We sell a range of small space figures, and our retailers want a large toy to go with them: a wind-up robot that walks on two legs, carries one of the figures and shoots missiles from its shoulders. We design and sell; a contract maker will build it.

1. Volume: 50,000 a year.
2. Ex-works price: 7 euro at most, packed, with tools paid separately.
3. Size with its cover shut: at most 280 mm high, 180 mm wide and 140 mm deep. Mass: at most 500 g.
4. From a full wind it walks at least 0.5 m and for at least 30 s on a level, hard floor, at a calm pace, without falling. It stands unaided when it stops.
5. A child of four can wind it: at most 0.3 N m up to full wind.
6. Nothing breaks if the child keeps winding, turns the winder the wrong way or holds the legs.
7. It comes with an astronaut 70 mm tall, the height of our range, who stands in a cockpit under a cover that opens, and can be taken out.
8. Two shoulder launchers tilt by hand at least 25 degrees up and 10 down, and stay where they are put. One finger works each, with 8 N at most.
9. Missiles carry at most 0.02 J. Missiles and launchers meet ISO 8124-1, and a pencil cannot be fired.
10. Life: 1,000 full winds, in children's rooms, damp ones included.
11. Bright contrasting colours that cannot chip or rub off.
12. Our service desk can exchange a damaged foot without breaking anything else.

The maker has a toolroom and assembly lines, with printing, packing and electronics. Its regular suppliers do die casting, stamping, plastics moulding, springs, turned and headed parts, rubber, and plating.

**Design reasoning**

**What a step costs**

The walk sets everything else, so I start there. I assume 0.45 kg, near the limit. If each leg hangs on a crank of 5 mm throw, lifting the body asks up to 4.4 N × 5 mm = 22 mN m at the crank. The spring has to supply that for half a metre, and one foot has to carry the robot while the other is in the air.

Each leg is rigid from hip to sole. An eccentric turns in it, and a slot slides on a fixed rod 47 mm away. Either point could be on top. With the crank at the hip and the rod below, the sole is 66 mm from the rod and swings 5 × 66/47 = 7 mm each way. With the rod at the hip and the crank below, the sole is 113 mm from the rod and swings 12 mm, a 24 mm step. I choose the second. Two steps make 48 mm a crank turn, and I count on 36 after slip. Twenty turns then give 0.7 m, where the first layout would give about 0.4 m and miss the target.

The middle of each foot is 45 mm from the robot's centreline, and its sole ends 28 mm short of it. On a plain sole the robot would fall inward at every step. So each foot has a prong at heel and toe that reaches 23 mm past the centreline. The prongs of the two feet cross over each other. They taper from 3.8 to 1.8 mm at the tips, where the other foot sags most when lifted.

**Where the winder goes**

A winder on the side would lie parallel to the crankshaft and save a pair of bevel gears. But the hip disc, 21.5 mm in radius and 119 mm up, reaches down to 97.5 mm, and a 38 mm knob beside the motor, centred at 96 mm, would sit behind the thigh. The knob goes on the back, and bevel gears turn the drive.

**Spring, ratio and pace**

The mainspring is hardened strip, 10 × 0.3 mm. Wound solid at 1,400 MPa it gives 1,400 × 10 × 0.3²/6 = 210 N mm, or 0.21 N m, which leaves 0.09 of the 0.3 N m allowed for friction. About 2,360 mm of it lies in a barrel of 21 mm radius round a 6 mm hub. Perfect packing would allow 12.8 turns; I count on ten.

The gears are 50:10, then 11:22, so the crank makes 2.5 turns to one of the arbor. At 70% efficiency a step needs 22 × 2.5/0.7 = 79 mN m at the arbor. I expect the spring to pass that after about two turns, which leaves eight for walking, or 20 crank turns. With equal bevels the crank would turn five times, but a step would need 0.16 N m. The robot would then stop with more than half its wind unused.

Left alone, a full spring would race, and I estimate that the body rocks itself over from about 45 crank turns a minute. A clicking pallet would hold it back, but would also take torque from a weak spring. I use a centrifugal governor, geared 88 times faster than the crank. Two sprung arms carry 0.9 g steel weights and should touch their drum only above about 22 rpm. They should hold 28 rpm, so 20 turns last 43 s, or about 45 s as the spring weakens.

**A child's hands on the knob**

A pawl on the arbor drives the main gear and clicks while the child winds. Between knob and arbor sit four sprung arms in a sawtooth ring. They should jump at about 0.4 N m, well after the spring is solid, and at 0.15 to 0.35 N m the wrong way. The worst case is a full spring, held legs and a knob forced backward: 0.21 + 0.35 = 0.56 N m, or 28 N at the main gear's 20 mm pitch radius. One pawl arm may carry all of it, so its 3 mm spokes sweep out of the hub without a notch.

**The price chooses the movement**

Steel plates with cut brass wheels would last, but they need many operations and much hand fitting. At 7 euro I mould the case, and the shafts run directly in its plastic. The case is acetal, because nylon would swell in a damp room and shift the centres. The main, middle and bevel wheels are nylon and run against acetal. Shafts and governor weights are headed from wire and plated; the stepped arbor is die-cast zinc. Gear pins, E-clips, rubber rings and 23 tapping screws are bought.

The shells, legs and feet are ABS, mostly with 1.5 mm walls, coloured through. So each colour is a piece of its own and nothing is painted. Sliders, strikers, missiles, fins, hip caps, knee plugs and eccentrics are the same on both sides, which saves moulds.

**A torso that opens across**

I split the torso into front and rear shells. The finished motor and crankshaft then drop into the rear shell from the front, and the seam also traps the cockpit and the shoulder pivots. Tongues on the rear shell close the slots in which the shafts lie. Each pivot has a rubber ring in a groove: 2 mm of cord in a 1.6 mm gap, squeezed by a fifth. I expect 0.06 N m sliding and 0.15 to break away. A 47 g pod could pull with 21 mN m even if all its mass hung at its tail, 45 mm out. The rings push the shells apart, so two screws on the deck, hidden by the canopy, hold the seam above them.

**Launchers**

A latch and trigger would add pieces and leave a cocked spring in a child's hand. Here the finger pulls a slider back 22 mm and lets go. The spring rate is 81,500 × 0.55⁴/(8 × 8.45³ × 8) = 0.193 N/mm, so the pull rises from 1.7 to 5.9 N. A missile of about a gram at an estimated 3.5 m/s carries 6 mJ. Its shank is a cross, and two cradles in the pod pass only that section, so a pencil stops short of the striker. The wall round the muzzle is 1.8 mm, where the standard asks for 1.58.

**Assembly and service**

There is no wiring. The gears go into the motor back, then partition and arbor, then the barrel with its spring already wound in. Motor, crankshaft, cockpit and pods are laid in the rear shell and the front closes them in. The inner legs go on, and both eccentrics are pressed home. One flat at each end of the shaft, on opposite sides, sets them half a turn apart. Guide rod and clips follow, then outer legs, caps and feet, and last pilot, canopy and missiles.

For service, the ankle pin's split end is pinched to free the foot. A blade lifts the hip cap and a pick pulls the soft knee plug, which bares the outer leg's three screws.

**Check against the brief**

- Size: met, at about 248 high, 158 wide over the sliders and 118 deep from fin or back to toe.
- Mass: estimated at 400 to 450 g; to be weighed.
- Walk: 0.7 m and about 45 s by calculation; to be tested.
- Balance: to be tested. Stopped in mid stride it should tip about 4 degrees and stand.
- Winding: 0.21 N m from the spring; friction to be measured.
- Misuse: to be tested. The clutch's slipping torque depends on moulded arms and will scatter, so their thickness has to be corrected in the mould after the first shots.
- Astronaut: met. He has 4.7 mm over his helmet and lifts off two pegs.
- Launchers: tilt met, at 30 up and 15 down. Holding, and finger force with friction, to be tested.
- Missiles: muzzle wall and pencil met; energy and the rest of ISO 8124-1 to be tested. At 59 mm they are longer than the small parts cylinder's 57.1 mm depth, but they can lean in it, so the gauge decides. If it takes them whole, they must be longer.
- Life and damp: to be tested. The nylon wheels swell too, and their growth has to be worked out against 0.12 mm of backlash. The springs are bare steel; rust protection isn't in the model yet.
- Colours: met, with white, blue and orange plastics coloured through.
- Exchange of a foot: to be tested, since the pin must survive the pinching.
- Volume: met with one set of moulds. Even the fin, four to a robot, takes only 200,000 shots × an assumed 40 s = 2,200 of the year's 8,760 hours.
- Price: not costed; 7 euro packed stays open until the maker quotes. The moulded movement, the shapes shared by both sides and the lack of paint serve it.

Three weak spots stay open. The governor's eyes rub acetal on acetal and may wear, and an oily drum lets the pace rise toward 35 rpm. If they wear out early, the rotor needs another plastic. The crossing prongs have an estimated 4 mm to spare at the standing foot's tips, against 2.6 mm of play and flexing; should they touch in trials, they must be thinner. And there is no stop lever: the child holds the legs while winding, and I have yet to ask the buyer whether that will do.

design.py (build123d, millimetres) builds the pieces and their assembly, and ends with product, the parts list, where each made piece names the folder of its shop programs. Its other words: bodies: what moves as one, the first standing still; joins: how the copies of a body hold; joints: a tree, each at 0 in the pose drawn; after: joints that move first; holds_by: the pair that keeps a setting, or hand, or load; flexible: thin and springy; stops: copies that meet at the end of a range; loops: pins that close a linkage; couples: gears, screws, belts and cables; followers: pushed along until they touch; springs: their two ends; order: each copy with the way it comes from, and how far; show: about six seconds of the product at work; comes_out: pulls right out; along: threaded on before the wire is fixed; in_place: wound, tied or threaded where it sits; limbs: a latch, tab or flap that bends as part of its piece; yearly: how many are made in a year; spec: the ratings, loads, sizes and flows of such a product; drives: what moves each axis. Part 1 of 3:

FILE: design.py
"""Space mech: a clockwork toy that walks on two legs, with a pilot under its canopy and a missile launcher on each shoulder.

X points forward, Y to the robot's left, Z up. X = 0 is the seam between the torso's shells.
"""
from functools import cache
from math import acos, atan2, cos, degrees, dist, hypot, pi, radians, sin, tan

from build123d import *


# Moulding and fits
DRAFT, FINE_DRAFT, CAST_DRAFT = 1, 0.6, 1.5
SHUT_DRAFT = 3  # on the edges of notches, where a mould's core shuts on its cavity
WALL, THIN_WALL, RIB = 1.5, 1.3, 1.2
CORNER_R, ROOT_R = 0.6, 0.4  # inside corners between walls, and at the roots of ribs and bosses
PLAY, CEMENT, TIGHT = 0.25, 0.1, 0.08  # on a diameter: running, cemented and pressed fits
LEAD_IN, END_PLAY, JOURNAL_PLAY, GATE_SUNK = 0.3, 0.2, 0.15, 0.3
SLOT_SHARE = 0.008  # the second of two locating pins may stand off each way by this share of their distance

# Tapping screws: thread, length, head across, head high; their pilots, bosses and wells
SCREW, SMALL_SCREW = (2.6, 8, 4.9, 2.16), (2.2, 9.5, 4.2, 1.83)
PILOT_HOLE, CLEAR_HOLE, BOSS_D, WELL_D, WELL_TUBE_D = 2.1, 2.9, 5.5, 5.4, 8.4
SMALL_PILOT, SMALL_CLEAR, SMALL_BOSS_D = 1.75, 2.5, 4.6
SPIGOT, WELL_FLOOR = 1.5, 1.8
PEG_D, DOWEL_D, DOWEL_TIGHT, GEAR_PIN_D, GEAR_PIN_L = 3, 2, 0.02, 1.5, 14
CLIP_GROOVE_D, CLIP_D, CLIP_T, CLIP_LAND = 3.2, 7, 0.6, 1  # E-clip DIN 6799, and the shaft's end beyond it

# Torso; its front and its deck
TORSO_BOTTOM, TAPER_Z, DECK_Z = 46.5, 69, 204
BOTTOM_HALF, WAIST_HALF, SHOULDER_HALF = 27.5, 31, 35
REAR_FLARE, FRONT_FLARE = (141.5, 158), (154.5, 170)
BACK_X, BACK_LEAN, OVERHANG_Z, UPPER_BACK_X = -24.6, 2.25, (143, 162), -46
FRONT_X, FRONT_HALF, CHEEK_X, BELLY_Z, CHIN_X = 45, 20, 38, 84, 27
TORSO_EDGE_R, LIP, LIP_TOP, SEAM_FLANGE = 3.2, 1.5, 140, 1.5
HUMP_AT, HUMP_R, HUMP_HALF = (-42.3, 179.5), (19.5, 16), (8, 15)
HUMP_CROWN = (5.3, 16, 40)  # the hump's sides are domed: radius and half width of the flat that lies in the shell, and the blend from it
PIPE_ANGLE, PIPE_SPAN, PIPE_R, PIPE_CAP_R, PIPE_CAP_END, PIPE_SUNK, PIPE_BEADS = 57, (19.5, 33.5), 6.2, 7.6, 39, 3, 5
VENT_Z, VENT_PITCH, VENTS, VENT_HALF = 134.5, 2.2, 4, 20
NOTCH_PITCH, NOTCH_W, NOTCH_TOP, NOTCH_DEPTH = 15, 7, 56, 0.6
LAMP_SPOTS, LAMP_D, LAMP_H = [(-11.5, 156), (11.5, 156)], 14.5, 3.6
CHIN_SCREW, CHIN_BOSS_X, CHIN_BOSS_D = (0, 51.8), 39, 8.8
PEDESTAL_X = 12  # floor of the cored hole behind each lamp
DECK_SCREWS, DECK_LUG_X = [(-26.1, 207), (26.1, 207)], (-2.2, 9)  # under the canopy, and the two ends of their lugs
PLATE_Z, PLATE_W, PLATE_H, PLATE_PEGS = 112.5, 36, 55, [(0, -18), (0, 8)]
TONGUE_PROUD, TONGUE_SHORT, TONGUE_PLAY = 0.9, 1.5, 0.1

# Cockpit and canopy
TUB_HALF, TUB_R, TUB_FLOOR_Z, TUB_FLANGE_HALF, TUB_FLANGE_Z = 22, 6, 172, 31, (199.6, 201.4)
CANOPY_TOP_Z, CANOPY_BASE, CANOPY_ROOF, CANOPY_FACET = 248, (-42, 40, 31), (-26.8, 25.5, 26), 6  # rear, front, half width
VISOR_HALF, VISOR_H, SILL_H = (18, 13), 35, 3.5  # opening in the canopy's front, and the bar under it
NUB_W, NUB_BARB, NUB_FLANK, NUB_H = 2, 0.7, 25, 6.8  # the canopy's catch on the deck
HINGE_X, HINGE_Z, HINGE_D, KNUCKLE_R, KNUCKLE_W, HINGE_W, HINGE_STOP, GUSSET_L, CANOPY_OPEN = -45.5, 205.5, 3, 3.2, 20, 30, 5.6, 9, 90
PILOT_H, HELMET_R, PILOT_LEG_Y, BOOT_D, BOOT_H = 70, 14.5, 5, 9, 8
PILOT_PEG_D, PILOT_PEG_H, CONSOLE_X, CONSOLE_H = 3.4, 6.5, 7.2, 24

# Walking gear
ARBOR_Z, CRANK, GUIDE = 96, (15.5, 72), (9, 119)
THROW, CRANK_POSE = 5, 18  # the right eccentric stands so many degrees above straight ahead
SHAFT_D, SHAFT_FLAT, CRANK_BODY_D, CRANK_SEAT_D = 4, 1.5, 5.6, 4.4
GUIDE_D, GUIDE_HEAD_D, GUIDE_HEAD_H, BUSH_D, BUSH_FLANGE_D = 4, 6.5, 1.4, 7, 11
ECCENTRIC_D, ECCENTRIC_FLANGE_D, ECCENTRIC_HUB_D, FLANGE_T = 16, 18.2, 7.4, 1.3

# Leg: X forward and Y up from the hip, Z outward from its inner face
LEG_Y, SOLE_TILT = 32.2, 3.5
HIP_R, KNEE, KNEE_R, THIGH_TIP_R, ANKLE, ANKLE_R, WEB_CORNER = 21.5, (16.7, -41.6), 9.9, 5, (-16, -89.3), 9.9, (-7.5, -42.6)
PLATE_T, WEB_TOP, THIGH_TOP, KNEE_TOP, NECK_AXIS, SHIN_TOP, ANKLE_TOP = 2.6, 7.6, 13, 23, 11.5, 19, 25.6
SHIN_MIDDLE, SHIN_L, SHIN_W, NECK_W = 27.8, 28.4, 12.6, 8.4
WINDOW_L, WINDOW_W, WINDOW_DEPTH, PISTON_STEP, GLAND_L = 22.4, 6.2, 2.8, 24, 1.5
THIGH_RIM, THIGH_POCKET = 2.6, 1.5
KNEE_RIVETS, KNEE_RIVET_R, KNEE_RIVET_TURN, RIVET_D, PLUG_D, PLUG_H = 5, 7.1, -9, 2.8, 8, 4
CAP_R, CAP_FACE_R, CAP_GROOVE_R, CAP_HUB_R, CAP_DIMPLE_R = 21.1, 16, 12.5, 9, 5
CAP_H, CAP_GROOVE_H, CAP_HUB_H, CAP_DIMPLE_H, CAP_RIVETS, CAP_RIVET_R = 6, 4.4, 8.4, 7.2, 8, 18.6
HIP_SCREWS, HOOK_Y, HOOK_W, HOOK_DEPTH, BARB, BARB_L, PLUG_RING = [(-11.5, 0), (11.5, 0)], 15.4, 5, 5.5, 0.45, 2, 0.15
ANKLE_SEAT, DIMPLE_D, DIMPLE = 5.6, 5.5, 0.8
ANKLE_PIN_D, PIN_HEAD_H, PIN_SLIT_L = 4, 1, 10.5

# Foot: X forward from the ankle, Z up from the sole
ANKLE_H, HEEL, TOE, SOLE_HALF, SOLE_T, BLOCK_HALF, BLOCK_H = 23.6, -33.7, 44.8, 14.2, 6.5, 13.3, 20.5
HEEL_BLOCK, INSTEP, TOE_GROOVE, GROOVE_W, TOE_BLOCK_END, TOE_H = (-27.5, -25.6), (14.3, 27.5), 30.3, 1.4, 43.2, 11
BRACKET_R, BRACKET_Y, TAB_HALF = 7.7, (12.9, 16), 16.7
PRONG_X, PRONG_W, PRONG_T, PRONG_PAST, PRONG_RAMP = (-33.4, 36.5), 8, 3.8, 23, (14.6, 18)
PRONG_TAPER_Y, PRONG_TIP_T = 28, 1.8  # the lifted foot sags most over the other's tips
FOOT_DIMPLES, FOOT_DIMPLE_DEPTH = [(-20.5, 13.5), (14.5, 12.5)], 0.5

# Pod: X along the barrel from the pivot, +Y toward the torso on the right pod; its width, its swing and the left pod
POD_Z, POD_GAP, POD_POSE, POD_RANGE = 180, 2.6, {"right": 16, "left": 30}, (-15, 30)
POD_HALF_W, POD_HALF_H, POD_FACET = 18, 26.3, 4.6
POD_TAIL, POD_REAR, POD_GROOVE, POD_FRONT, TAIL_HALF_W, TAIL_HALF_H, BAND_STEP = -45.5, -38, 29.5, 43, 13, 15.5, 0.5
TRACK_HALF, TRACK_W, TRACK_H, TRACK_SPAN = 9.3, 2, 0.5, (-37.5, 19.5)
TAIL_BEAD_X, TAIL_BEAD_HALF, TAIL_BEAD_D = -42, 7, 1.4
SLIDER_X, SLIDER_RIBS, SLIDER_PITCH, SLIDER_W, SLIDER_BASE, SLIDER_H, SLIDER_TRAVEL = 3, 6, 5.9, 25.4, 3, 5, 22
FIN_ROOT, FIN_ANGLE, FIN_L, FIN_T, FIN_W, TANG_W, TANG_T, TANG_L = (-39.8, 26), 41, 14.5, 2.4, 20, 14, 2.2, 9
PIVOT_D, PIVOT_BORE, PIVOT_FLANGE_D, PIVOT_FLANGE_T, PIVOT_LUG, STOP_T = 17, 9, 20, 3.4, (16.5, 4), 2.2
RING_D, RING_CORD, RING_GROOVE_W, COLLAR_D, SEAT_RAMP = 14, 2, 2.6, 21, 20
POD_SCREWS = [(-24, 10.2), (35, -9.6), (35, 9.6)]
MISSILE_D, MISSILE_SPAN, MISSILE_TAIL_D, MISSILE_NOSE, MISSILE_FIN_T, CATCH_X, CATCH_DEPTH = 9.6, (-10, 49), 5.8, 3.6, 1.1, 2.5, 0.7
MUZZLE_T, MUZZLE_HALF = 1.8, (5.8, 6.8)  # the wall round the muzzle: ISO 8124-1 allows a hole that takes a finger only in 1.58 or more
BEAD_D, BEAD_L, BEAD_RAMP = 7.6, 0.5, 25  # the bead behind the missile's groove, and its rear flank
CATCH_RAMP, CATCH_NOSE_R = 35, 0.6  # rear flank of the missile's groove, and the nose that lies behind it
CRADLE_X, CRADLE_HALF, RAIL_GAP = (9, 20), 7, 5.3
NECK_X, NECK_T, STRIKER_H, STRIKER_T, SHOE_H = (9, 18), 3, 10, 2.6, 8
CATCH_H, LEAF_Y, LEAF_T, CHEEK_L, ARM_END, BUFFER_T = 4, -5, 1.4, 9, 19, 3
SPRING_D, SPRING_WIRE, SPRING_COILS, SPRING_FREE = 9, 0.55, 8, 40

# Winder: Z forward along the arbor
KNOB_R, KNOB_FLANGE_R, KNOB_FLANGE_Z, DOME_Z, BALL_R, BALL_Z, KNOB_RIB_W, KNOB_RIB_H = 19, 20.5, (-21.5, -19.9), (-26.4, -32), 7, -33, 3.2, 2.4
DOME_R, KNOB_BEVEL = 17, 1.2
CLUTCH_Z, CLUTCH_R, CLUTCH_NOTCHES, CLUTCH_DEPTH, CLUTCH_FLANK, CLUTCH_RAMP = (-25.7, -20.1), 16, 12, 1.4, 80, 26
CLUTCH_ARMS, CLUTCH_ARM_T, CLUTCH_SPOKE_W, CLUTCH_ROOT_ANGLE, CLUTCH_NOSE_ANGLE, CLUTCH_NOSE_W = 4, 1.5, 3.2, 51, 120, 1.3
KNOB_PIN_D, KNOB_PIN_L, KNOB_GAP = 3.4, 6, 0.4

# Spring motor: X across and Y up from the arbor, Z forward
CASE = [(28.5, 23, 5), (-24, 23, 5), (-24, -39.5, 5), (5, -39.5, 6), (10, -44, 6), (27, -44, 11.6), (28.5, -24, 10)]
CASE_WALL, CASE_BACK_Z, PARTITION_Z = 1.4, -19.7, (-7.2, -5.8)
CASE_SCREWS, CASE_EARS, CASE_PINS = [(24.5, 19), (-20, 19), (-20, -35.5), (24.8, -6)], [(-12, 29), (12, 29)], [(-18, -26), (22, -14)]
CASE_DOWELS, DOWEL_CLEAR, LUG_R = [(-21.2, -17), (25.7, 7)], 2.6, 3.2
FORK_X, FORK_T, FORK_HALF, FORK_TOP = 10.2, 1.8, 6, 19.5
MAIN_MESH, BEVEL_MESH, FIRST_MESH, SECOND_MESH = (0.8, 50, 10), (0.8, 22, 11), (0.4, 66, 9), (0.4, 60, 10)  # module, wheel, pinion
MIDDLE_ANGLE, GOVERNOR_ANGLE, SHIFT, BACKLASH = 20, -85, 0.3, 0.12
MAIN_Z, MAIN_WEB, MAIN_HUB_D = (-17.4, -12.9), 1.4, 11
TRANSFER_WHEEL_Z, MIDDLE_PINION_Z, MIDDLE_WHEEL_Z, GEAR_HUB_D = (-12, -10.4), -12.7, (-9.8, -8.1), 4.4
TRANSFER_D, TRANSFER_BODY_D, TRANSFER_HUB_D = 2.5, 3.6, 4.8
GATE_R, RELIEF_W, RELIEF_DEPTH = {"main": 11, "transfer": 2.75, "middle": 4.4, "governor": 4.15, "pawl": 4.3}, 1.6, 0.4  # circles on which the gates lie, and the grooves that face them
BEVEL_PINION_Z, BEVEL_WHEEL_Z, BEVEL_HUB_D = (3.4, 6, 9.3), (2.8, 6.6, 10), 7.6  # from the cones' tip: nose, front and back; front, back and hub end
DRUM_R, SHOE_GAP, ROTOR_Z, ROTOR_ARM_R, ROTOR_ARM_T, ROTOR_ROOT_ANGLE, ROTOR_SPOKE_W, ROTOR_HUB_D = 9.8, 0.5, (-16.7, -14), 8.3, 0.8, 205, 1.5, 3.4
WEIGHT_D, WEIGHT_L, WEIGHT_HEAD_D, WEIGHT_HEAD_H, EYE_D = 5, 3.8, 6.4, 1.2, 6.6
RATCHET_TEETH, PAWL_TIP, PAWL_T, PAWL_ROOT_X, PAWL_DEPTH, PAWL_HUB_D, PAWL_SWEEP_R = 24, (10, 12.3), 1.3, -5, 1.3, 11, 4.2
ARBOR_D, ARBOR_SQUARE, HUB_R, HUB_BORE, HUB_RAMP, SPIGOT_L = 5.7, 4, 6, 5.4, 125, 3
STRIP_T, STRIP_W, HOOK_R, COIL_STEP, HALF_COILS, TAIL_L, HOOK_L = 0.3, 10, 1.35, 0.25, 57, 1, 4
CHAMBER_R, SOFT_HALF_COILS, STRIP_STRAIN = 21, 3, 0.0068  # the strip's strain when it is wound solid: 1400 MPa


def lean(depth, taper=DRAFT):
    """How far a drafted wall moves over its depth."""
    return abs(depth) * tan(radians(taper))


def polar(radius, angle, about=(0, 0)):
    return about[0] + radius * cos(radians(angle)), about[1] + radius * sin(radians(angle))


def swung(point, angle):
    return polar(hypot(*point), bearing(point) + angle)


def bearing(point, about=(0, 0)):
    return degrees(atan2(point[1] - about[1], point[0] - about[0]))


def centres(mesh):
    return mesh[0] * (mesh[1] + mesh[2]) / 2


# Places that follow from the sizes
TRANSFER = (0, -centres(MAIN_MESH))
MIDDLE = polar(centres(FIRST_MESH), MIDDLE_ANGLE, TRANSFER)
GOVERNOR = polar(centres(SECOND_MESH), GOVERNOR_ANGLE, MIDDLE)
CASE_FLOOR_Z = CASE_BACK_Z + CASE_WALL
GEARS_Z = (CASE_FLOOR_Z + END_PLAY, PARTITION_Z[0] - END_PLAY)
GEAR_PIN_Z = PARTITION_Z[1] - GEAR_PIN_L - 0.1
PAWL_Z = MAIN_Z[0] + MAIN_WEB + 0.1
STRIP_Z = PARTITION_Z[1] + END_PLAY
COVER_Z = STRIP_Z + STRIP_W + END_PLAY
HUB_Z = (PARTITION_Z[1] + 0.1, COVER_Z - 0.1)
FIRST_COIL_R = HUB_R + STRIP_T / 2 + 0.02
LAST_COIL_R = FIRST_COIL_R + (HALF_COILS - 1) * COIL_STEP
WEIGHT_Y = DRUM_R - SHOE_GAP - EYE_D / 2
FLANGE_Z = (PLATE_T + END_PLAY, PLATE_T + END_PLAY + FLANGE_T)  # of eccentrics and guide bushes, from the leg's inner face
CLIP_GROOVE = (LEG_Y + FLANGE_Z[1], LEG_Y + FLANGE_Z[1] + CLIP_T + 0.05)
SHAFT_HALF = CLIP_GROOVE[1] + CLIP_LAND
ECCENTRIC = swung((CRANK[0] - GUIDE[0], CRANK[1] - GUIDE[1]), -SOLE_TILT)
SHIN = Location((*KNEE, 0), bearing(ANKLE, KNEE))  # X runs from the knee to the ankle
SHIN_LENGTH = hypot(ANKLE[0] - KNEE[0], ANKLE[1] - KNEE[1])
BOSS_TOP = THIGH_TOP - WALL
HEAD_DEPTH = SPIGOT + WELL_FLOOR
BOOTS = [(0, -PILOT_LEG_Y), (0, PILOT_LEG_Y)]
SLIDER_Y = POD_HALF_W + TRACK_H
FOOT_Y = LEG_Y + ANKLE_TOP / 2
DIMPLE_FLOORS = (DIMPLE + 0.2 - BRACKET_Y[1], BRACKET_Y[1] - DIMPLE - 0.2 - PIN_HEAD_H)  # outward from the foot's middle
POD_Y = SHOULDER_HALF + POD_GAP + POD_HALF_W
PIVOT_FLANGE_Y = POD_HALF_W + POD_GAP + WALL + END_PLAY
RING_Y = (POD_HALF_W + PIVOT_FLANGE_Y) / 2
SILL_X = CANOPY_BASE[1] - THIN_WALL - SILL_H * (CANOPY_BASE[1] - CANOPY_ROOF[1]) / (CANOPY_TOP_Z - DECK_Z)  # its upper inner edge
SPRING_SEAT = (POD_TAIL + WALL, MISSILE_SPAN[0] - STRIKER_T)
BACK = Plane((BACK_X, 0, ARBOR_Z), x_dir=(0, -1, 0), z_dir=(-cos(radians(BACK_LEAN)), 0, -sin(radians(BACK_LEAN))))
SIDES = {"right": -1, "left": 1}


# ---- Sketches

def disc(d, *spots):
    with BuildSketch() as sketch:
        with Locations(*(spots or [(0, 0)])):
            Circle(d / 2)
    return sketch.sketch


def outline(*corners, r=0, inset=0):
    """A polygon; a corner's third number is its radius."""
    with BuildSketch() as sketch:
        Polygon(*[corner[:2] for corner in corners], align=None)
        for x, y, *own in corners:
            if radius := own[0] if own else r:
                fillet(sketch.vertices().sort_by_distance((x, y, 0))[0], radius)
        if inset:
            offset(amount=-inset, kind=Kind.INTERSECTION)
    return sketch.sketch


def slab(x0, x1, y0, y1, r=0):
    return outline((x0, y0), (x1, y0), (x1, y1), (x0, y1), r=r)


def tile(width, height, at=(0, 0), r=0):
    return slab(at[0] - width / 2, at[0] + width / 2, at[1] - height / 2, at[1] + height / 2, r)


def both_sides(*corners):
    """Corners of the right half, followed by their mirror images."""
    return [*corners, *[(-x, *rest) for x, *rest in reversed(corners)]]


def band(a, radius_a, b, radius_b):
    """Two circles and the tangents between them."""
    way = bearing(b, a)
    spread = degrees(acos((radius_a - radius_b) / hypot(b[0] - a[0], b[1] - a[1])))
    with BuildSketch() as sketch:
        with BuildLine():
            big = ThreePointArc(*[polar(radius_a, way + turn, a) for turn in (spread, 180, -spread)])
            small = ThreePointArc(*[polar(radius_b, way + turn, b) for turn in (-spread, 0, spread)])
            Line(big @ 1, small @ 0)
            Line(small @ 1, big @ 0)
        make_face()
    return sketch.sketch


def oblong(d, spot, toward):
    """The slot for the second of two locating pins: close across, and long toward the first."""
    play, way = SLOT_SHARE * dist(spot, toward), bearing(toward, spot)
    return band(polar(play, way, spot), d / 2, polar(-play, way, spot), d / 2)


def flats(across, sides=4, at=(0, 0)):
    """A square or hexagon, by its size across the flats."""
    return outline(*[polar(across / 2 / cos(pi / sides), (k + 0.5) * 360 / sides, at) for k in range(sides)])


def flank(module, teeth, shift):
    """Radius and half angle of a 20 degree involute tooth at its root, the foot of its flank, half way and its tip."""
    pitch_r, pressure = module * teeth / 2, radians(20)
    base_r, root_r, tip_r = pitch_r * cos(pressure), pitch_r - (1.25 - shift) * module, pitch_r + (1 + min(shift, shift / 3)) * module
    half = (module * (pi / 2 + 2 * shift * tan(pressure)) - BACKLASH / 2) / (2 * pitch_r) + tan(pressure) - pressure
    foot_r = max(base_r, root_r + module / 5)
    rolls = [(r, acos(min(base_r / r, 1))) for r in (root_r, foot_r, (foot_r + tip_r) / 2, tip_r)]
    return [(r, degrees(half - tan(roll) + roll)) for r, roll in rolls]


def toothed(teeth, points):
    """A gear's outline from one flank, with a tooth on +X."""
    with BuildSketch() as sketch:
        with BuildLine():
            for k in range(teeth):
                rise, fall = ([polar(r, k * 360 / teeth + way * half) for r, half in points] for way in (-1, 1))
                Line(*rise[:2])
                ThreePointArc(*rise[1:])
                Line(rise[-1], fall[-1])
                ThreePointArc(*fall[:0:-1])
                Polyline(fall[1], fall[0], polar(points[0][0], (k + 1) * 360 / teeth - points[0][1]))
        make_face()
    return sketch.sketch


def wheel(mesh):
    return toothed(mesh[1], flank(mesh[0], mesh[1], -SHIFT))


def pinion(mesh):
    return toothed(mesh[2], flank(mesh[0], mesh[2], SHIFT))


# ---- Features of the part that is being built

def pad(sketch, start, end, taper=DRAFT, on=Plane.XY, mode=Mode.ADD):
    """Extrudes a sketch from one level to another; it narrows by the taper on the way."""
    for face in sketch.faces():
        with BuildPart(mode=Mode.PRIVATE) as feature:
            extrude(face, amount=end - start, dir=(0, 0, 1))
            if taper:
                draft(feature.faces().filter_by(Axis.Z, reverse=True), Plane.XY, taper if end > start else -taper)
        add(on.offset(start).location * feature.part, mode=mode)


def pocket(sketch, start, end, taper=DRAFT, on=Plane.XY):
    pad(sketch, start, end, taper, on, Mode.SUBTRACT)


def trim(sketch, start, end, taper=0, on=Plane.XY):
    pad(sketch, start, end, taper, on, Mode.INTERSECT)


def post(d, spots, tip, root, on=Plane.XY, mode=Mode.ADD):
    """Round posts, d across at their tips and wider toward their roots."""
    pad(disc(d + 2 * lean(root - tip, FINE_DRAFT), *spots), root, tip, FINE_DRAFT, on, mode)


def cored(d, spots, floor, mouth, on=Plane.XY):
    """Drafted holes, d across at their floors."""
    post(d, spots, floor, mouth, on, Mode.SUBTRACT)


def bore(d, spots, start, end, on=Plane.XY):
    pocket(disc(d, *spots), start, end, 0, on)


def turned(profile, on=Plane.XY, mode=Mode.ADD):
    """Revolves a sketch of (radius, level) about the plane's normal."""
    revolve((on.location * Plane.XZ.location * profile).faces(), Axis(on.origin, on.z_dir), mode=mode)


def lead_in(d, spots, mouth, way, on=Plane.XY):
    """A chamfer at the mouth of each hole; way is the sign of the hole's direction."""
    pocket(disc(d + 2 * LEAD_IN, *spots), mouth, mouth + way * 2 * LEAD_IN, 45, on)


def screw_well(spots, face, outside, on=Plane.XY):
    """Cuts the socket for the mating boss, the clearance hole and the well for the head."""
    way = 1 if outside > face else -1
    seat = face + way * HEAD_DEPTH
    bore(BOSS_D + PLAY, spots, face, face + way * SPIGOT, on)
    bore(CLEAR_HOLE, spots, face, seat, on)
    cored(WELL_D, spots, seat, outside, on)


def socket(d, spots, mouth, floor, taper=0, on=Plane.XY):
    """Holes with a lead-in, d across at their mouths."""
    pocket(disc(d, *spots), mouth, floor, taper, on)
    lead_in(d, spots, mouth, 1 if floor > mouth else -1, on)


def pin_holes(d, spots, mouth, end):
    """A round hole for the first of two locating pins and a slot for the second, both with a lead-in."""
    first, second = spots
    socket(d, [first], mouth, end)
    pocket(oblong(d, second, first), mouth, end, 0)
    pocket(oblong(d + 2 * LEAD_IN, second, first), mouth, mouth + (2 if end > mouth else -2) * LEAD_IN, 45)


def gate_relief(piece, spot, face, way):
    """A groove in which the marks of a turning piece's gates run clear; it leaves the face on which that piece's hub bears."""
    outer = 2 * GATE_R[piece] + RELIEF_W
    inner = max(outer - 2 * RELIEF_W, GEAR_HUB_D)
    pocket(disc(outer, spot) - disc(inner, spot), face, face + way * RELIEF_DEPTH, 15)


def pilot_hole(spots, mouth, floor, d=PILOT_HOLE, on=Plane.XY):
    """For tapping screws: d across half way down the thread."""
    socket(d + CEMENT, spots, mouth, floor, FINE_DRAFT, on)


def creases(part, facing):
    """The edges round the faces that look the given way."""
    edges = [edge for face in part.faces() if face.normal_at().dot(Vector(facing)) > 0.5 for edge in face.edges()]
    return [edge for edge in edges if sum(edge.is_same(other) for other in edges) == 1]


def sharp_edges(part, inside=False):
    """The edges at which two faces of a part meet in an outside corner, or in an inside one."""
    sides = {}
    for face in part.faces():
        for edge in face.edges():
            sides.setdefault(edge, []).append(face.normal_at(edge @ 0.5))
    kinks = [(edge, normals[0] - normals[-1]) for edge, normals in sides.items() if normals[0].get_angle(normals[-1]) > 10]
    return ShapeList(edge for edge, across in kinks if part.is_inside(edge @ 0.5 + across.normalized() * 0.02) == inside)


def round_room(room, mouth, radius=CORNER_R, pull=Axis.Z):
    """Rounds the edges of a room, which become its piece's inside corners; those at the level of its mouth stay."""
    fillet([edge for edge in sharp_edges(room.part) if abs(edge.center().dot(pull.direction) - mouth) > radius], radius)


def mirrored(shape, about):
    with BuildPart() as part:
        mirror(shape, about)
    return part.part


# ---- Torso

def torso_section(flare, inset=0):
    return outline(*both_sides((BOTTOM_HALF, TORSO_BOTTOM, 5), (WAIST_HALF, TAPER_Z, 8), (WAIST_HALF, flare[0], 3), (SHOULDER_HALF, flare[1], 8), (SHOULDER_HALF, DECK_Z, 4.5)), inset=inset)


def pipe_planes():
    """The four half pipes on the back point away from the winder."""
    ways = [BACK.x_dir * x + BACK.y_dir * y for x, y in (polar(1, a) for a in (PIPE_ANGLE, 180 - PIPE_ANGLE, 180 + PIPE_ANGLE, -PIPE_ANGLE))]
    return [Plane(BACK.origin - BACK.z_dir * PIPE_SUNK, x_dir=-BACK.z_dir, z_dir=way) for way in ways]


def pipe_profile(inset):
    start, end = PIPE_SPAN
    pitch, groove, bevel = (end - start) / PIPE_BEADS, 0.5, 0.7
    beads = [(PIPE_R - sunk, start + (k + share) * pitch) for k in range(PIPE_BEADS) for sunk, share in ((groove, 0), (0, 0.25), (0, 0.75))]
    if inset:
        return outline((0, start + 2 * inset), (PIPE_R - groove - inset, start + 2 * inset + bevel), (PIPE_R - groove - inset, end), (PIPE_CAP_R - inset, end + inset), (PIPE_CAP_R - inset, PIPE_CAP_END - inset - bevel), (0, PIPE_CAP_END - inset))
    return outline((0, start), *beads, (PIPE_R - groove, end), (PIPE_CAP_R, end + groove, bevel), (PIPE_CAP_R, PIPE_CAP_END - bevel, bevel), (0, PIPE_CAP_END))


@cache
def rear_form(inset=0):
    """The rear shell as a solid, or the room that lies so far inside its skin."""
    back_x = lambda z: BACK_X - (z - ARBOR_Z) * tan(radians(BACK_LEAN))
    low, high, reach, slope = TORSO_BOTTOM - 10, DECK_Z + 10, SHOULDER_HALF + 5, 1.5
    side_view = outline((10, low), (10, high), (UPPER_BACK_X, high), (UPPER_BACK_X, OVERHANG_Z[1], 10), (back_x(OVERHANG_Z[0]), OVERHANG_Z[0], 4), (back_x(low), low), inset=inset)
    (big, small), (narrow, wide) = HUMP_R, HUMP_HALF
    flat_r, crown, blend = HUMP_CROWN
    hump = [(0, crown - inset), (flat_r, crown - inset, blend), (small - inset, wide - inset, 3 - inset), (small - inset, narrow + slope / 3 - inset, CORNER_R + inset), (big - inset, narrow - inset, 2.4 - inset)]
    with BuildPart() as form:
        pad(torso_section(REAR_FLARE, inset), 0, UPPER_BACK_X - 5, on=Plane.YZ)
        trim(side_view, -reach, reach, on=Plane.XZ)
        fillet(creases(form.part, (-1, 0, 0)), TORSO_EDGE_R - inset)
        with BuildPart():
            turned(outline(*hump, *[(r, -y, *rest) for r, y, *rest in reversed(hump)]), Plane((HUMP_AT[0], 0, HUMP_AT[1]), x_dir=(1, 0, 0), z_dir=(0, 1, 0)))
            split(bisect_by=Plane.YZ.offset(HUMP_AT[0]), keep=Keep.BOTTOM)
        if not inset:
            fillet(sharp_edges(form.part, inside=True), ROOT_R)  # the hump's root is no notch
        for plane in pipe_planes():
            turned(pipe_profile(inset), plane)
    return form.part


@cache
def front_form(inset=0):
    """The front shell as a solid, or the room that lies so far inside its skin."""
    low, high, reach = TORSO_BOTTOM - 10, DECK_Z + 10, SHOULDER_HALF + 5
    cheek_x = FRONT_X - (reach - FRONT_HALF) * (FRONT_X - CHEEK_X) / (WAIST_HALF - FRONT_HALF)
    chin_x = CHIN_X - (TORSO_BOTTOM - low) * (FRONT_X - CHIN_X) / (BELLY_Z - TORSO_BOTTOM)
    with BuildPart() as form:
        pad(torso_section(FRONT_FLARE, inset), 0, FRONT_X + 5, on=Plane.YZ)
        trim(outline((-10, -reach), (cheek_x, -reach), (FRONT_X, -FRONT_HALF), (FRONT_X, FRONT_HALF), (cheek_x, reach), (-10, reach), inset=inset), low, high)
        trim(outline((-10, low), (chin_x, low), (2 * FRONT_X - CHIN_X, 2 * BELLY_Z - TORSO_BOTTOM), (2 * FRONT_X - CHIN_X, high), (-10, high), inset=inset), -reach, reach, on=Plane.XZ)
        fillet(creases(form.part, (1, 0, 0)), TORSO_EDGE_R - inset - 0.6)
    return form.part


def shaft_slots():
    """Centre and width of the slots in which the crankshaft and the guide rod lie."""
    return [(CRANK, SHAFT_D + PLAY), (GUIDE, GUIDE_D + JOURNAL_PLAY)]


def slot_outline(centre, width, start):
    """A round-ended slot that opens toward -X."""
    return band((start, centre[1]), width / 2 + lean(centre[0] - start, SHUT_DRAFT), centre, width / 2)


def cockpit_opening(way, grow=0):
    """Half of the opening in the deck: way is -1 for the rear shell, where a channel runs on to the hinge."""
    half, channel = TUB_HALF + END_PLAY + grow, HINGE_W / 2 + END_PLAY + grow
    corners = [(0, half + lean(half, SHUT_DRAFT)), (way * half, half, TUB_R)]
    if way < 0:
        corners += [(-half, channel + lean(UPPER_BACK_X - 1 + half, SHUT_DRAFT)), (UPPER_BACK_X - 1, channel)]
    return outline(*corners, *[(x, -y, *rest) for x, y, *rest in reversed(corners)])


def tub_ledges(tip, root):
    """Leaves a ledge for the cockpit's flange on each side wall of a room; its rounded root follows the wall's draft."""
    def section(x, side):
        grow, wall = lean(x - tip, FINE_DRAFT), SHOULDER_HALF - WALL - lean(x) + 0.03
        inner, top = TUB_HALF + 4 - grow, TUB_FLANGE_Z[0] - 0.35 + grow
        low = top - RIB - 2 * grow
        corners = [(inner, low), (wall, low, ROOT_R), (wall, low - 1), (wall + 1, low - 1), (wall + 1, top + 1), (wall, top + 1), (wall, top, ROOT_R), (inner, top)]
        return Plane.YZ.offset(x) * outline(*[(side * y, *rest) for y, *rest in corners])

    for side in (-1, 1):
        loft([section(tip, side), section(root, side)], ruled=True, mode=Mode.SUBTRACT)


def rib_from(sketch, tip, root, mode=Mode.ADD):
    """A rib along X that has the sketch's size at its tip."""
    pad(sketch, tip, root, -FINE_DRAFT, Plane.YZ, mode)


def pivot_seat(grow=0):
    """The bore for a pod's pivot, seen from the side. A ramp on both sides of the seam leads the friction ring in."""
    radius = (PIVOT_D + PLAY) / 2 + grow
    corners = [polar(radius, angle) for angle in (90 + SEAT_RAMP, 270 - SEAT_RAMP, SEAT_RAMP - 90, 90 - SEAT_RAMP)]
    mouth = radius / cos(radians(SEAT_RAMP))
    with BuildSketch() as seat:
        with BuildLine(Location((0, POD_Z))):
            for (a, b), way in zip((corners[:2], corners[2:]), (-1, 1)):
                ThreePointArc(a, (way * radius, 0), b)
                Polyline(b, (0, way * mouth), (-b[0], b[1]))
        make_face()
    return seat.sketch


def pivot_collars(keep):
    """This shell's half of the collars that lengthen the pivots' bores"""
    end = SHOULDER_HALF + POD_GAP - END_PLAY
    with BuildPart(mode=Mode.PRIVATE) as collars:
        for side in (-1, 1):
            turned(outline((0, SHOULDER_HALF - 1), (COLLAR_D / 2, SHOULDER_HALF - 1), (COLLAR_D / 2, end - LEAD_IN), (COLLAR_D / 2 - LEAD_IN, end - 0.05), (0, end + 0.2)), Plane((0, 0, POD_Z), z_dir=(0, side, 0)))
        split(bisect_by=Plane.YZ, keep=keep)
    return collars.part


def deck_lugs(end):
    """This shell's lugs for the two screws that hold the seam shut over the pods' pivots, where the friction rings push it open"""
    for y, z in DECK_SCREWS:
        inner, outer = TUB_HALF * y / abs(y), y + BOSS_D / 2 * y / abs(y)
        pad(outline((inner, DECK_Z - 1), (outer, DECK_Z - 1), (outer, z + BOSS_D / 2, BOSS_D / 2), (inner, z + BOSS_D / 2)), 0, end, on=Plane.YZ)


def nub_profile():
    """The canopy's catch, seen from the side: its barb overhangs the sill."""
    sill_z, face_x = DECK_Z + SILL_H, SILL_X - 0.02
    crest = (face_x + NUB_BARB, sill_z + NUB_BARB / tan(radians(NUB_FLANK)))
    return outline((TUB_HALF, DECK_Z - 1.2), (face_x, DECK_Z - 1.2), (face_x, sill_z), (*crest, 0.5), (face_x - 0.8, DECK_Z + NUB_H, 0.8), (TUB_HALF, DECK_Z + NUB_H + lean(face_x - TUB_HALF)))


def motor_spots(spots):
    return [(y, ARBOR_Z + z) for y, z in spots]


@cache
def make_torso_rear():
    deep, land_x = UPPER_BACK_X - 5, KNOB_FLANGE_Z[0] - END_PLAY
    ears, pins, knob = motor_spots(CASE_EARS), motor_spots(CASE_PINS), [(0, ARBOR_Z)]
    with BuildPart() as shell:
        add(rear_form())
        add(pivot_collars(Keep.BOTTOM))
        for k in range(VENTS):
            pad(tile(2 * VENT_HALF, VENT_PITCH * 0.7, (0, VENT_Z - ARBOR_Z + k * VENT_PITCH)), -0.2, 0.8, 20, BACK)
        for k in (-1, 0, 1):
            pocket(slab(k * NOTCH_PITCH - NOTCH_W / 2, k * NOTCH_PITCH + NOTCH_W / 2, TORSO_BOTTOM - ARBOR_Z - 2, NOTCH_TOP - ARBOR_Z), 0.1, -NOTCH_DEPTH, 10, BACK)
        # The room inside, less what stands in it
        with BuildPart(mode=Mode.SUBTRACT) as room:
            add(rear_form(WALL))
            post(WELL_TUBE_D, LAMP_SPOTS, 0, deep, Plane.YZ, Mode.SUBTRACT)
            post(BOSS_D, [CHIN_SCREW], 0, deep, Plane.YZ, Mode.SUBTRACT)
            rib_from(tile(BOSS_D - 1, BOSS_D, (0, CHIN_SCREW[1] - BOSS_D / 2)), -END_PLAY, deep, Mode.SUBTRACT)
            round_room(room, 0, ROOT_R, Axis.X)
            post(BOSS_D, ears, PARTITION_Z[0], deep, Plane.YZ, Mode.SUBTRACT)
            post(BOSS_D - 1, pins, CASE_BACK_Z, deep, Plane.YZ, Mode.SUBTRACT)
            post(2 * KNOB_FLANGE_R + 2, knob, land_x, deep, Plane.YZ, Mode.SUBTRACT)
            tub_ledges(-END_PLAY, deep)
        pad(disc(PEG_D, *pins), CASE_BACK_Z, CASE_FLOOR_Z - END_PLAY, 3, Plane.YZ)
        pad(disc(BOSS_D, CHIN_SCREW), 0, SPIGOT, 0, Plane.YZ)
        # A lip and four tongues enter the front shell; the tongues close the shafts' slots and guide the legs
        with BuildPart():
            pad(torso_section(REAR_FLARE, WALL / 2 + 0.03), 0, LIP, 0, Plane.YZ)
            pocket(torso_section(REAR_FLARE, WALL), 0, LIP, 0, Plane.YZ)
            pocket(slab(-SHOULDER_HALF, SHOULDER_HALF, LIP_TOP, DECK_Z), 0, LIP, 0, Plane.YZ)
            pocket(tile(WELL_TUBE_D + 1, 2 * WELL_TUBE_D, CHIN_SCREW), 0, LIP, 0, Plane.YZ)
        for centre, width in shaft_slots():
            with BuildPart():
                for side in (-1, 1):
                    tongue = slab(side * (WAIST_HALF - WALL), side * (WAIST_HALF + TONGUE_PROUD), centre[1] - width, centre[1] + width)
                    pad(tongue, 0, centre[0] - TONGUE_SHORT, FINE_DRAFT, Plane.YZ)
                trim(slot_outline(centre, width - 2 * TONGUE_PLAY, 0), -SHOULDER_HALF, SHOULDER_HALF, on=Plane.XZ)
            bore(width, [centre], -SHOULDER_HALF, SHOULDER_HALF, Plane.XZ)
        cored(2 * (KNOB_R + KNOB_GAP), knob, land_x, deep, Plane.YZ)
        turned(outline((0, -KNOB_BEVEL), (KNOB_R, -KNOB_BEVEL), (KNOB_R + KNOB_BEVEL, 0), (KNOB_R + KNOB_BEVEL + 0.3, PIPE_SUNK + 1), (0, PIPE_SUNK + 1)), BACK, Mode.SUBTRACT)
        pocket(pivot_seat(), -POD_Y, POD_Y, 0, Plane.XZ)
        deck_lugs(DECK_LUG_X[0])
        pocket(cockpit_opening(-1), TUB_FLANGE_Z[0] - CEMENT, DECK_Z + NUB_H, 0)
        bore(CLEAR_HOLE, DECK_SCREWS, 0, DECK_LUG_X[0], Plane.YZ)
        screw_well(LAMP_SPOTS, 0, deep, Plane.YZ)
        pilot_hole(ears, PARTITION_Z[0], BACK_X + 1, on=Plane.YZ)
        pilot_hole([CHIN_SCREW], SPIGOT, BACK_X + 4, on=Plane.YZ)
    return shell.part


def pod_stop_z(angle):
    """Height at which the pivot's lug ends its swing."""
    return POD_Z + swung((PIVOT_LUG[0], PIVOT_LUG[1] * (1 if angle > 0 else -1)), angle)[1]


@cache
def make_torso_front():
    deep, stop_x = FRONT_X + 5, PIVOT_FLANGE_D / 2 + 0.3
    with BuildPart() as shell:
        add(front_form())
        add(pivot_collars(Keep.TOP))
        for side in (-1, 1):
            step = [(WAIST_HALF - 1, REAR_FLARE[0]), (WAIST_HALF - 0.1, REAR_FLARE[0]), (SHOULDER_HALF - 0.1, REAR_FLARE[1]), (SHOULDER_HALF - 0.1, FRONT_FLARE[1]), (WAIST_HALF - 1, FRONT_FLARE[1])]
            pad(outline(*[(side * y, z) for y, z in step]), 0, SEAM_FLANGE, 5, Plane.YZ)
        post(CHIN_BOSS_D, [CHIN_SCREW], CHIN_BOSS_X, CHIN_X - 3, Plane.YZ)
        fillet(shell.faces().filter_by(Axis.X).sort_by_distance((CHIN_BOSS_X, *CHIN_SCREW))[0].edges(), 0.9)
        # The room inside, less what stands in it
        with BuildPart(mode=Mode.SUBTRACT) as room:
            add(front_form(WALL))
            post(WELL_TUBE_D, LAMP_SPOTS, PEDESTAL_X - WELL_FLOOR, deep, Plane.YZ, Mode.SUBTRACT)
            fillet(sharp_edges(room.part).filter_by(GeomType.CIRCLE).group_by(Axis.X)[-1], ROOT_R)
            post(WELL_TUBE_D, [CHIN_SCREW], 0, deep, Plane.YZ, Mode.SUBTRACT)
            tub_ledges(END_PLAY, deep)
            for side in (-1, 1):
                for angle, way in zip(POD_RANGE, (-1, 1)):
                    face_z = pod_stop_z(angle) + way * 0.05
                    rib_from(slab(side * (SHOULDER_HALF - WALL - PIVOT_FLANGE_T), side * SHOULDER_HALF, face_z, face_z + way * STOP_T), stop_x, deep, Mode.SUBTRACT)
        post(BOSS_D, LAMP_SPOTS, -SPIGOT, PEDESTAL_X, Plane.YZ)
        with BuildPart(mode=Mode.SUBTRACT):
            pad(torso_section(FRONT_FLARE, WALL / 2 - 0.03), 0, LIP + END_PLAY, 0, Plane.YZ)
            pocket(slab(-SHOULDER_HALF, SHOULDER_HALF, LIP_TOP + END_PLAY, DECK_Z), 0, LIP + END_PLAY, 0, Plane.YZ)
            pocket(tile(WELL_TUBE_D + 0.6, 2 * WELL_TUBE_D, CHIN_SCREW), 0, LIP + END_PLAY, 0, Plane.YZ)
        for centre, width in shaft_slots():
            pocket(slot_outline(centre, width, 0), -SHOULDER_HALF, SHOULDER_HALF, 0, Plane.XZ)
        pocket(pivot_seat(), -POD_Y, POD_Y, 0, Plane.XZ)
        # The sill of the canopy snaps under a nub on the deck; about 3 N lift it
        with BuildPart():
            pad(tile(NUB_W + 2 * lean(SILL_X - TUB_HALF), 4 * NUB_H, (0, DECK_Z)), TUB_HALF, FRONT_X, on=Plane.YZ)
            trim(nub_profile(), -NUB_W, NUB_W, on=Plane.XZ)
        deck_lugs(DECK_LUG_X[1])
        pocket(cockpit_opening(1), TUB_FLANGE_Z[0] - CEMENT, DECK_Z + 2 * NUB_H, 0)
        pilot_hole(DECK_SCREWS, 0, DECK_LUG_X[1] - WALL, on=Plane.YZ)
        screw_well([CHIN_SCREW], 0, deep, Plane.YZ)
        cored(WELL_D - 0.4, LAMP_SPOTS, PEDESTAL_X, deep, Plane.YZ)
        pilot_hole(LAMP_SPOTS, -SPIGOT, PEDESTAL_X - WELL_FLOOR, on=Plane.YZ)
        bore(PEG_D + CEMENT, [(y, PLATE_Z + z) for y, z in PLATE_PEGS], FRONT_X - 2 * WALL, deep, Plane.YZ)
    return shell.part


def make_chest_plate():
    """Z points forward from the torso's front face."""
    brow_y, brow_h, brow_top, louvre_pitch = 20, 10, 4.4, 6
    with BuildPart() as plate:
        pad(tile(PLATE_W, PLATE_H, r=4), 0, WALL, 8)
        pad(tile(PLATE_W - 5, brow_h, (0, brow_y), 3), WALL, brow_top, 25)
        pocket(tile(PLATE_W - 7, brow_h - 2, (0, brow_y), 2), 0, brow_top - WALL, 20)
        # Louvres on its face
        for k in range(-3, 2):
            pocket(tile(PLATE_W - 12, louvre_pitch / 2, (0, k * louvre_pitch), 1), WALL, WALL - 0.5, 20)
        pad(disc(PEG_D, *PLATE_PEGS), 0, -3, 0)
        chamfer(plate.edges().group_by(Axis.Z)[0], LEAD_IN)
    return plate.part


def make_lamp():
    rim, peg_l = 1.2, 3
    peg_d = WELL_D - 0.4 + 2 * lean(FRONT_X - peg_l - PEDESTAL_X, FINE_DRAFT) - CEMENT / 2
    with BuildPart() as lamp:
        with BuildSketch(Plane.XZ):
            with BuildLine():
                rim_line = Polyline((0, LAMP_H), (0, -peg_l), (peg_d / 2 - LEAD_IN, -peg_l), (peg_d / 2, LEAD_IN - peg_l), (peg_d / 2, 0), (LAMP_D / 2, 0), (LAMP_D / 2 - 0.1, rim))
                TangentArc(rim_line @ 0, rim_line @ 1, tangent=(1, 0))
            make_face()
        revolve(axis=Axis.Z)
        cored(PEG_D, [(0, 0)], LAMP_H - WALL, -peg_l)
    return lamp.part


# ---- Cockpit

def knuckle_profile(*corners):
    """A round of the hinge joined to the given corners, seen from the side."""
    with BuildSketch() as sketch:
        add(outline(*corners))
        add(disc(2 * KNUCKLE_R, (HINGE_X, HINGE_Z)))
    return sketch.sketch


@cache
def make_cockpit_tub():
    """All of it."""
    low, high = TUB_FLANGE_Z
    rim_z, lug_y, console_z = DECK_Z - 0.4, KNUCKLE_W / 2 + END_PLAY, TUB_FLOOR_Z + CONSOLE_H
    body, inside = tile(2 * TUB_HALF, 2 * TUB_HALF, r=TUB_R), TUB_HALF - THIN_WALL
    console_d = inside - CONSOLE_X
    with BuildPart() as tub:
        pad(body, low, TUB_FLOOR_Z - THIN_WALL)
        fillet(tub.edges().group_by(Axis.Z)[0], CORNER_R + THIN_WALL)
        pad(tile(2 * TUB_HALF + 6, 2 * TUB_FLANGE_HALF, r=3), low, high, 0)
        fillet(sharp_edges(tub.part, inside=True), CORNER_R)
        pad(body, high, rim_z, 0)
        pad(slab(HINGE_X, -TUB_HALF, -HINGE_W / 2, HINGE_W / 2), low, high, 0)
        for side in (-1, 1):
            pad(slab(HINGE_X, 1 - TUB_HALF, side * (lug_y + RIB), side * HINGE_W / 2), high, rim_z, 2)
            with BuildPart():
                pad(slab(HINGE_X - KNUCKLE_R, HINGE_X + KNUCKLE_R, side * lug_y, side * HINGE_W / 2), low, HINGE_Z + KNUCKLE_R)
                trim(knuckle_profile((HINGE_X - KNUCKLE_R, low), (HINGE_X + KNUCKLE_R, low), (HINGE_X + KNUCKLE_R, HINGE_Z), (HINGE_X - KNUCKLE_R, HINGE_Z)), -HINGE_W, HINGE_W, on=Plane.XZ)
        # The well. The pilot stands on two tapered pegs, between a console that is hollow from below and a rib at his back
        with BuildPart(mode=Mode.SUBTRACT) as well:
            pad(tile(2 * inside, 2 * inside, r=TUB_R - THIN_WALL), rim_z, TUB_FLOOR_Z)
            with BuildPart(mode=Mode.SUBTRACT) as console:
                pad(tile(2 * console_d, TUB_HALF, (inside, 0), 3), TUB_FLOOR_Z, console_z)
                fillet(console.edges().group_by(Axis.Z)[-1], CORNER_R + THIN_WALL)
            pad(slab(-TUB_HALF, -CONSOLE_X - 0.2, -RIB / 2 + 0.1, RIB / 2 - 0.1), console_z, TUB_FLOOR_Z, -FINE_DRAFT, mode=Mode.SUBTRACT)
            round_room(well, rim_z)
        with BuildPart(mode=Mode.SUBTRACT) as hollow:
            pad(tile(2 * (console_d - THIN_WALL), TUB_HALF - 2 * THIN_WALL, (inside, 0), 1.5), TUB_FLOOR_Z - THIN_WALL, console_z - THIN_WALL)
            round_room(hollow, TUB_FLOOR_Z - THIN_WALL)
        pad(disc(PILOT_PEG_D, *BOOTS), TUB_FLOOR_Z, TUB_FLOOR_Z + PILOT_PEG_H, 5)
        chamfer(tub.edges().filter_by_position(Axis.Z, TUB_FLOOR_Z + PILOT_PEG_H - 0.01, TUB_FLOOR_Z + PILOT_PEG_H + 0.01), LEAD_IN)
        bore(HINGE_D - DOWEL_TIGHT, [(HINGE_X, HINGE_Z)], -HINGE_W, HINGE_W, Plane.XZ)
    return tub.part


def canopy_plan(rear, front, half, inset):
    rear, front, half, facet = rear + inset, front - inset, half - inset, CANOPY_FACET - inset / 2
    return outline((rear, -half), (front - facet, -half), (front, facet - half), (front, half - facet), (front - facet, half), (rear, half), r=TORSO_EDGE_R + 1 - inset)


@cache
def canopy_form(inset=0):
    share = 1 - inset / (CANOPY_TOP_Z - DECK_Z)
    roof = [base + (top - base) * share for base, top in zip(CANOPY_BASE, CANOPY_ROOF)]
    with BuildPart() as form:
        loft([Pos(Z=DECK_Z) * canopy_plan(*CANOPY_BASE, inset), Pos(Z=CANOPY_TOP_Z - inset) * canopy_plan(*roof, inset)], ruled=True)
        fillet(form.edges().group_by(Axis.Z)[-1], TORSO_EDGE_R + 0.4 - inset)
    return form.part


def visor_outline():
    return outline(*both_sides((VISOR_HALF[0], DECK_Z + SILL_H, 1.5), (VISOR_HALF[0], DECK_Z + SILL_H + 4), (VISOR_HALF[1], DECK_Z + VISOR_H, 5)))

@cache
def make_canopy():
    root_x, tail_x, top = CANOPY_BASE[0] + 3.5, HINGE_X - HINGE_STOP, HINGE_Z + KNUCKLE_R
    knuckle = [(tail_x, HINGE_Z), (HINGE_X, HINGE_Z), (HINGE_X, DECK_Z), (root_x, DECK_Z), (root_x, top + 1.6), (HINGE_X, top + 0.8), (tail_x + 0.1, top - 0.6, 1)]
    with BuildPart() as canopy:
        add(canopy_form())
        # Knuckle, with a tail that stops the canopy upright and two gussets inside
        with BuildPart():
            pad(knuckle_profile(*knuckle), -KNUCKLE_W / 2, KNUCKLE_W / 2, 0, Plane.XZ)
        with BuildPart(mode=Mode.SUBTRACT):
            add(canopy_form(THIN_WALL))
            for side in (-1, 1):
                pad(tile(2 * GUSSET_L, RIB - 0.2, (CANOPY_BASE[0], side * (KNUCKLE_W - RIB) / 2)), DECK_Z, CANOPY_TOP_Z, -FINE_DRAFT, mode=Mode.SUBTRACT)
        pocket(visor_outline(), CANOPY_ROOF[1] - 5, CANOPY_BASE[1] + 5, 0, Plane.YZ)
        bore(HINGE_D + PLAY, [(HINGE_X, HINGE_Z)], -HINGE_W, HINGE_W, Plane.XZ)
    return canopy.part


def limb(a, b, radius):
    """A round-ended limb of the pilot, between two (y, z) points."""
    length = hypot(b[0] - a[0], b[1] - a[1])
    with BuildSketch() as profile:
        add(band((0, 0), radius, (0, length), radius))
        split(bisect_by=Plane.YZ)
    turned(profile.sketch, Plane((0, *a), x_dir=(1, 0, 0), z_dir=(0, b[0] - a[0], b[1] - a[1])))


def pilot_half(way):
    """The front (1) or the back (-1) of the astronaut."""
    head_z, hip_z, neck_z, chest_half, chest_d, arm_r, leg_r = PILOT_H - HELMET_R, 19, 43, 10, 6.5, 3.2, 4.2
    pack = tile(13, 13, (0, 32), 2.5)
    pins = [(0, head_z), (0, hip_z + 6)]
    with BuildPart() as half:
        pad(slab(-chest_half, chest_half, hip_z, neck_z, 4), 0, way * chest_d, 8, Plane.YZ)
        fillet(half.edges().group_by(Axis.X)[-1 if way > 0 else 0], 2)
        pad(pack, way * (chest_d - 1), way * (chest_d + (1 if way > 0 else 4)), 8, Plane.YZ)
        with Locations((0, 0, head_z)):
            Sphere(HELMET_R, rotation=(0, 90, 0))
        for side in (-1, 1):
            limb((side * chest_half, neck_z - 6), (side * (chest_half + 5), hip_z + 4), arm_r)
            limb((side * PILOT_LEG_Y, hip_z + 1), (side * PILOT_LEG_Y, 0), leg_r)
        if way > 0:
            with BuildPart():
                pad(tile(21, 14, (0, head_z), 6), 0, 2 * HELMET_R, 2, Plane.YZ)
                with Locations((0, 0, head_z)):
                    Sphere(HELMET_R + 0.8, rotation=(0, 90, 0), mode=Mode.INTERSECT)
        trim(slab(-2 * HELMET_R, 2 * HELMET_R, BOOT_H + (CEMENT if way > 0 else 0), PILOT_H + 1), 0, way * 2 * HELMET_R, DRAFT if way > 0 else 0, Plane.YZ)
        with BuildPart(mode=Mode.SUBTRACT):
            pad(slab(THIN_WALL - chest_half, chest_half - THIN_WALL, hip_z + THIN_WALL, neck_z - THIN_WALL - 1, 2.5), 0, way * (chest_d - THIN_WALL), 8, Plane.YZ)
            if way < 0:
                pad(tile(9.5, 9.5, (0, 32), 1.5), -1, -(chest_d + 4 - THIN_WALL), 4, Plane.YZ)
            with Locations((0, 0, head_z)):
                Sphere(HELMET_R - THIN_WALL, rotation=(0, 90, 0))
            post(PEG_D + (2 if way > 0 else 0.6), pins, 0, way * HELMET_R, Plane.YZ, Mode.SUBTRACT)
        if way > 0:
            for pin, depth in zip(pins, (HELMET_R - THIN_WALL, chest_d - THIN_WALL)):
                socket(PEG_D - 0.4, [pin], 0, depth, FINE_DRAFT, Plane.YZ)
        else:
            pad(disc(PEG_D - 0.4 - CEMENT, *pins), 0, 2.5, FINE_DRAFT, Plane.YZ)
            # The boots are whole, and drop over the cockpit's pegs
            pad(disc(BOOT_D, *BOOTS), BOOT_H, 0, 0)
            socket(PILOT_PEG_D + PLAY, BOOTS, 0, BOOT_H - 1)
    return half.part


def make_pilot_front():
    return pilot_half(1)


def make_pilot_back():
    return pilot_half(-1)


# ---- Winder and spring motor; only the winder shows

def knob_profile(inset):
    radius, ball = KNOB_R - inset, BALL_R - inset
    edge, crown = (radius, DOME_Z[0] + inset * 0.6), (ball + 0.1, DOME_Z[1] + inset)
    with BuildSketch() as sketch:
        with BuildLine():
            Polyline((0, BALL_Z - ball), (0, KNOB_FLANGE_Z[1]), (radius + 0.1, KNOB_FLANGE_Z[1]), edge)
            RadiusArc(edge, crown, DOME_R - inset)
            Line(crown, (ball, BALL_Z))
            RadiusArc((ball, BALL_Z), (0, BALL_Z - ball), ball)
        make_face()
    return sketch.sketch


def clutch_flank(depth, width, shift=0):
    """Foot and top of the steep flank on which the winding bears, and the end of the flat that follows; the notch lies on +X."""
    top = shift + depth / tan(radians(CLUTCH_FLANK))
    return [(CLUTCH_R, shift), (CLUTCH_R + depth, top), (CLUTCH_R + depth, top + width)]


def sprung_arm(radius, thickness, start, end):
    """A curved arm between two angles."""
    with BuildSketch() as sketch:
        with BuildLine():
            inner, outer = (ThreePointArc(*[polar(radius + side * thickness / 2, angle) for angle in (start, (start + end) / 2, end)]) for side in (-1, 1))
            Line(inner @ 0, outer @ 0)
            Line(inner @ 1, outer @ 1)
        make_face()
    return sketch.sketch


@cache
def make_winder():
    rib_end, boss_z = KNOB_R - 0.6, CLUTCH_Z[0] - END_PLAY
    with BuildPart() as knob:
        turned(knob_profile(0))
        pad(disc(2 * KNOB_FLANGE_R), KNOB_FLANGE_Z[1], KNOB_FLANGE_Z[0], 0)
        with BuildSketch(mode=Mode.PRIVATE) as rib_top:
            with BuildLine():
                ends = Polyline((BALL_R - 2, DOME_Z[1] - KNOB_RIB_H - 0.3), (BALL_R - 2, DOME_Z[0] + 1), (rib_end, DOME_Z[0] + 1), (rib_end - 0.4, DOME_Z[0] - KNOB_RIB_H))
                RadiusArc(ends @ 1, ends @ 0, DOME_R + KNOB_RIB_H)
            make_face()
        for angle in (45, -45):
            with BuildPart():
                pad(Rot(Z=angle) * tile(2 * KNOB_R + 4, KNOB_RIB_W + 1), DOME_Z[0] + 1, BALL_Z - 3, 5)
                turned(rib_top.sketch, mode=Mode.INTERSECT)
        with BuildPart(mode=Mode.SUBTRACT):
            turned(knob_profile(WALL))
            trim(disc(2 * CLUTCH_R - 0.1), KNOB_FLANGE_Z[1], BALL_Z - BALL_R, FINE_DRAFT)
            post(KNOB_PIN_D + 2 * WALL, [(0, 0)], boss_z, BALL_Z - BALL_R, mode=Mode.SUBTRACT)
        # The sawtooth ring of the overwind clutch, and the bore that centres the knob on the arbor
        tooth = [*clutch_flank(CLUTCH_DEPTH + END_PLAY, CLUTCH_NOSE_W + 2 * END_PLAY), polar(CLUTCH_R, CLUTCH_RAMP)]
        pocket(outline(*[swung(corner, k * 360 / CLUTCH_NOTCHES) for k in range(CLUTCH_NOTCHES) for corner in tooth]), KNOB_FLANGE_Z[1], boss_z, FINE_DRAFT)
        socket(KNOB_PIN_D + END_PLAY, [(0, 0)], boss_z, BALL_Z - BALL_R + 2 * WALL, FINE_DRAFT)
    return knob.part


def make_slip_clutch():
    """Four sprung arms carry the winding torque. They jump a notch at about 0.4 N m, well after the spring is wound solid;
    turned the wrong way, the knob clicks over them at about 0.25 N m."""
    outer = CLUTCH_R - LEAD_IN
    radius = outer - CLUTCH_ARM_T / 2
    foot, top, back = clutch_flank(CLUTCH_DEPTH, CLUTCH_NOSE_W, END_PLAY)
    nose = [(radius, foot[1] - (CLUTCH_R - radius) / tan(radians(CLUTCH_FLANK))), top, back, (radius, back[1] + 1)]
    with BuildPart() as clutch:
        with BuildSketch(Plane.XY.offset(CLUTCH_Z[0])) as plan:
            Circle(PAWL_HUB_D / 2)
            with PolarLocations(0, CLUTCH_ARMS):
                add(Rot(Z=CLUTCH_ROOT_ANGLE) * slab(0, outer - 0.2, -CLUTCH_SPOKE_W / 2, CLUTCH_SPOKE_W / 2, 0.8))
                add(sprung_arm(radius, CLUTCH_ARM_T, CLUTCH_ROOT_ANGLE, CLUTCH_NOSE_ANGLE + bearing(nose[-1])))
                add(Rot(Z=CLUTCH_NOSE_ANGLE) * outline(*nose))
            fillet([corner for corner in plan.vertices() if abs(hypot(corner.X, corner.Y) - outer + CLUTCH_ARM_T) < 0.01 and abs(bearing((corner.X, corner.Y)) % 90 - CLUTCH_ROOT_ANGLE - 6) < 3], 1)
            add(flats(ARBOR_SQUARE - TIGHT), mode=Mode.SUBTRACT)
        extrude(amount=CLUTCH_Z[1] - CLUTCH_Z[0])
        pocket(flats(ARBOR_SQUARE + 2 * LEAD_IN), CLUTCH_Z[1], CLUTCH_Z[1] - 2 * LEAD_IN, 45)
    return clutch.part
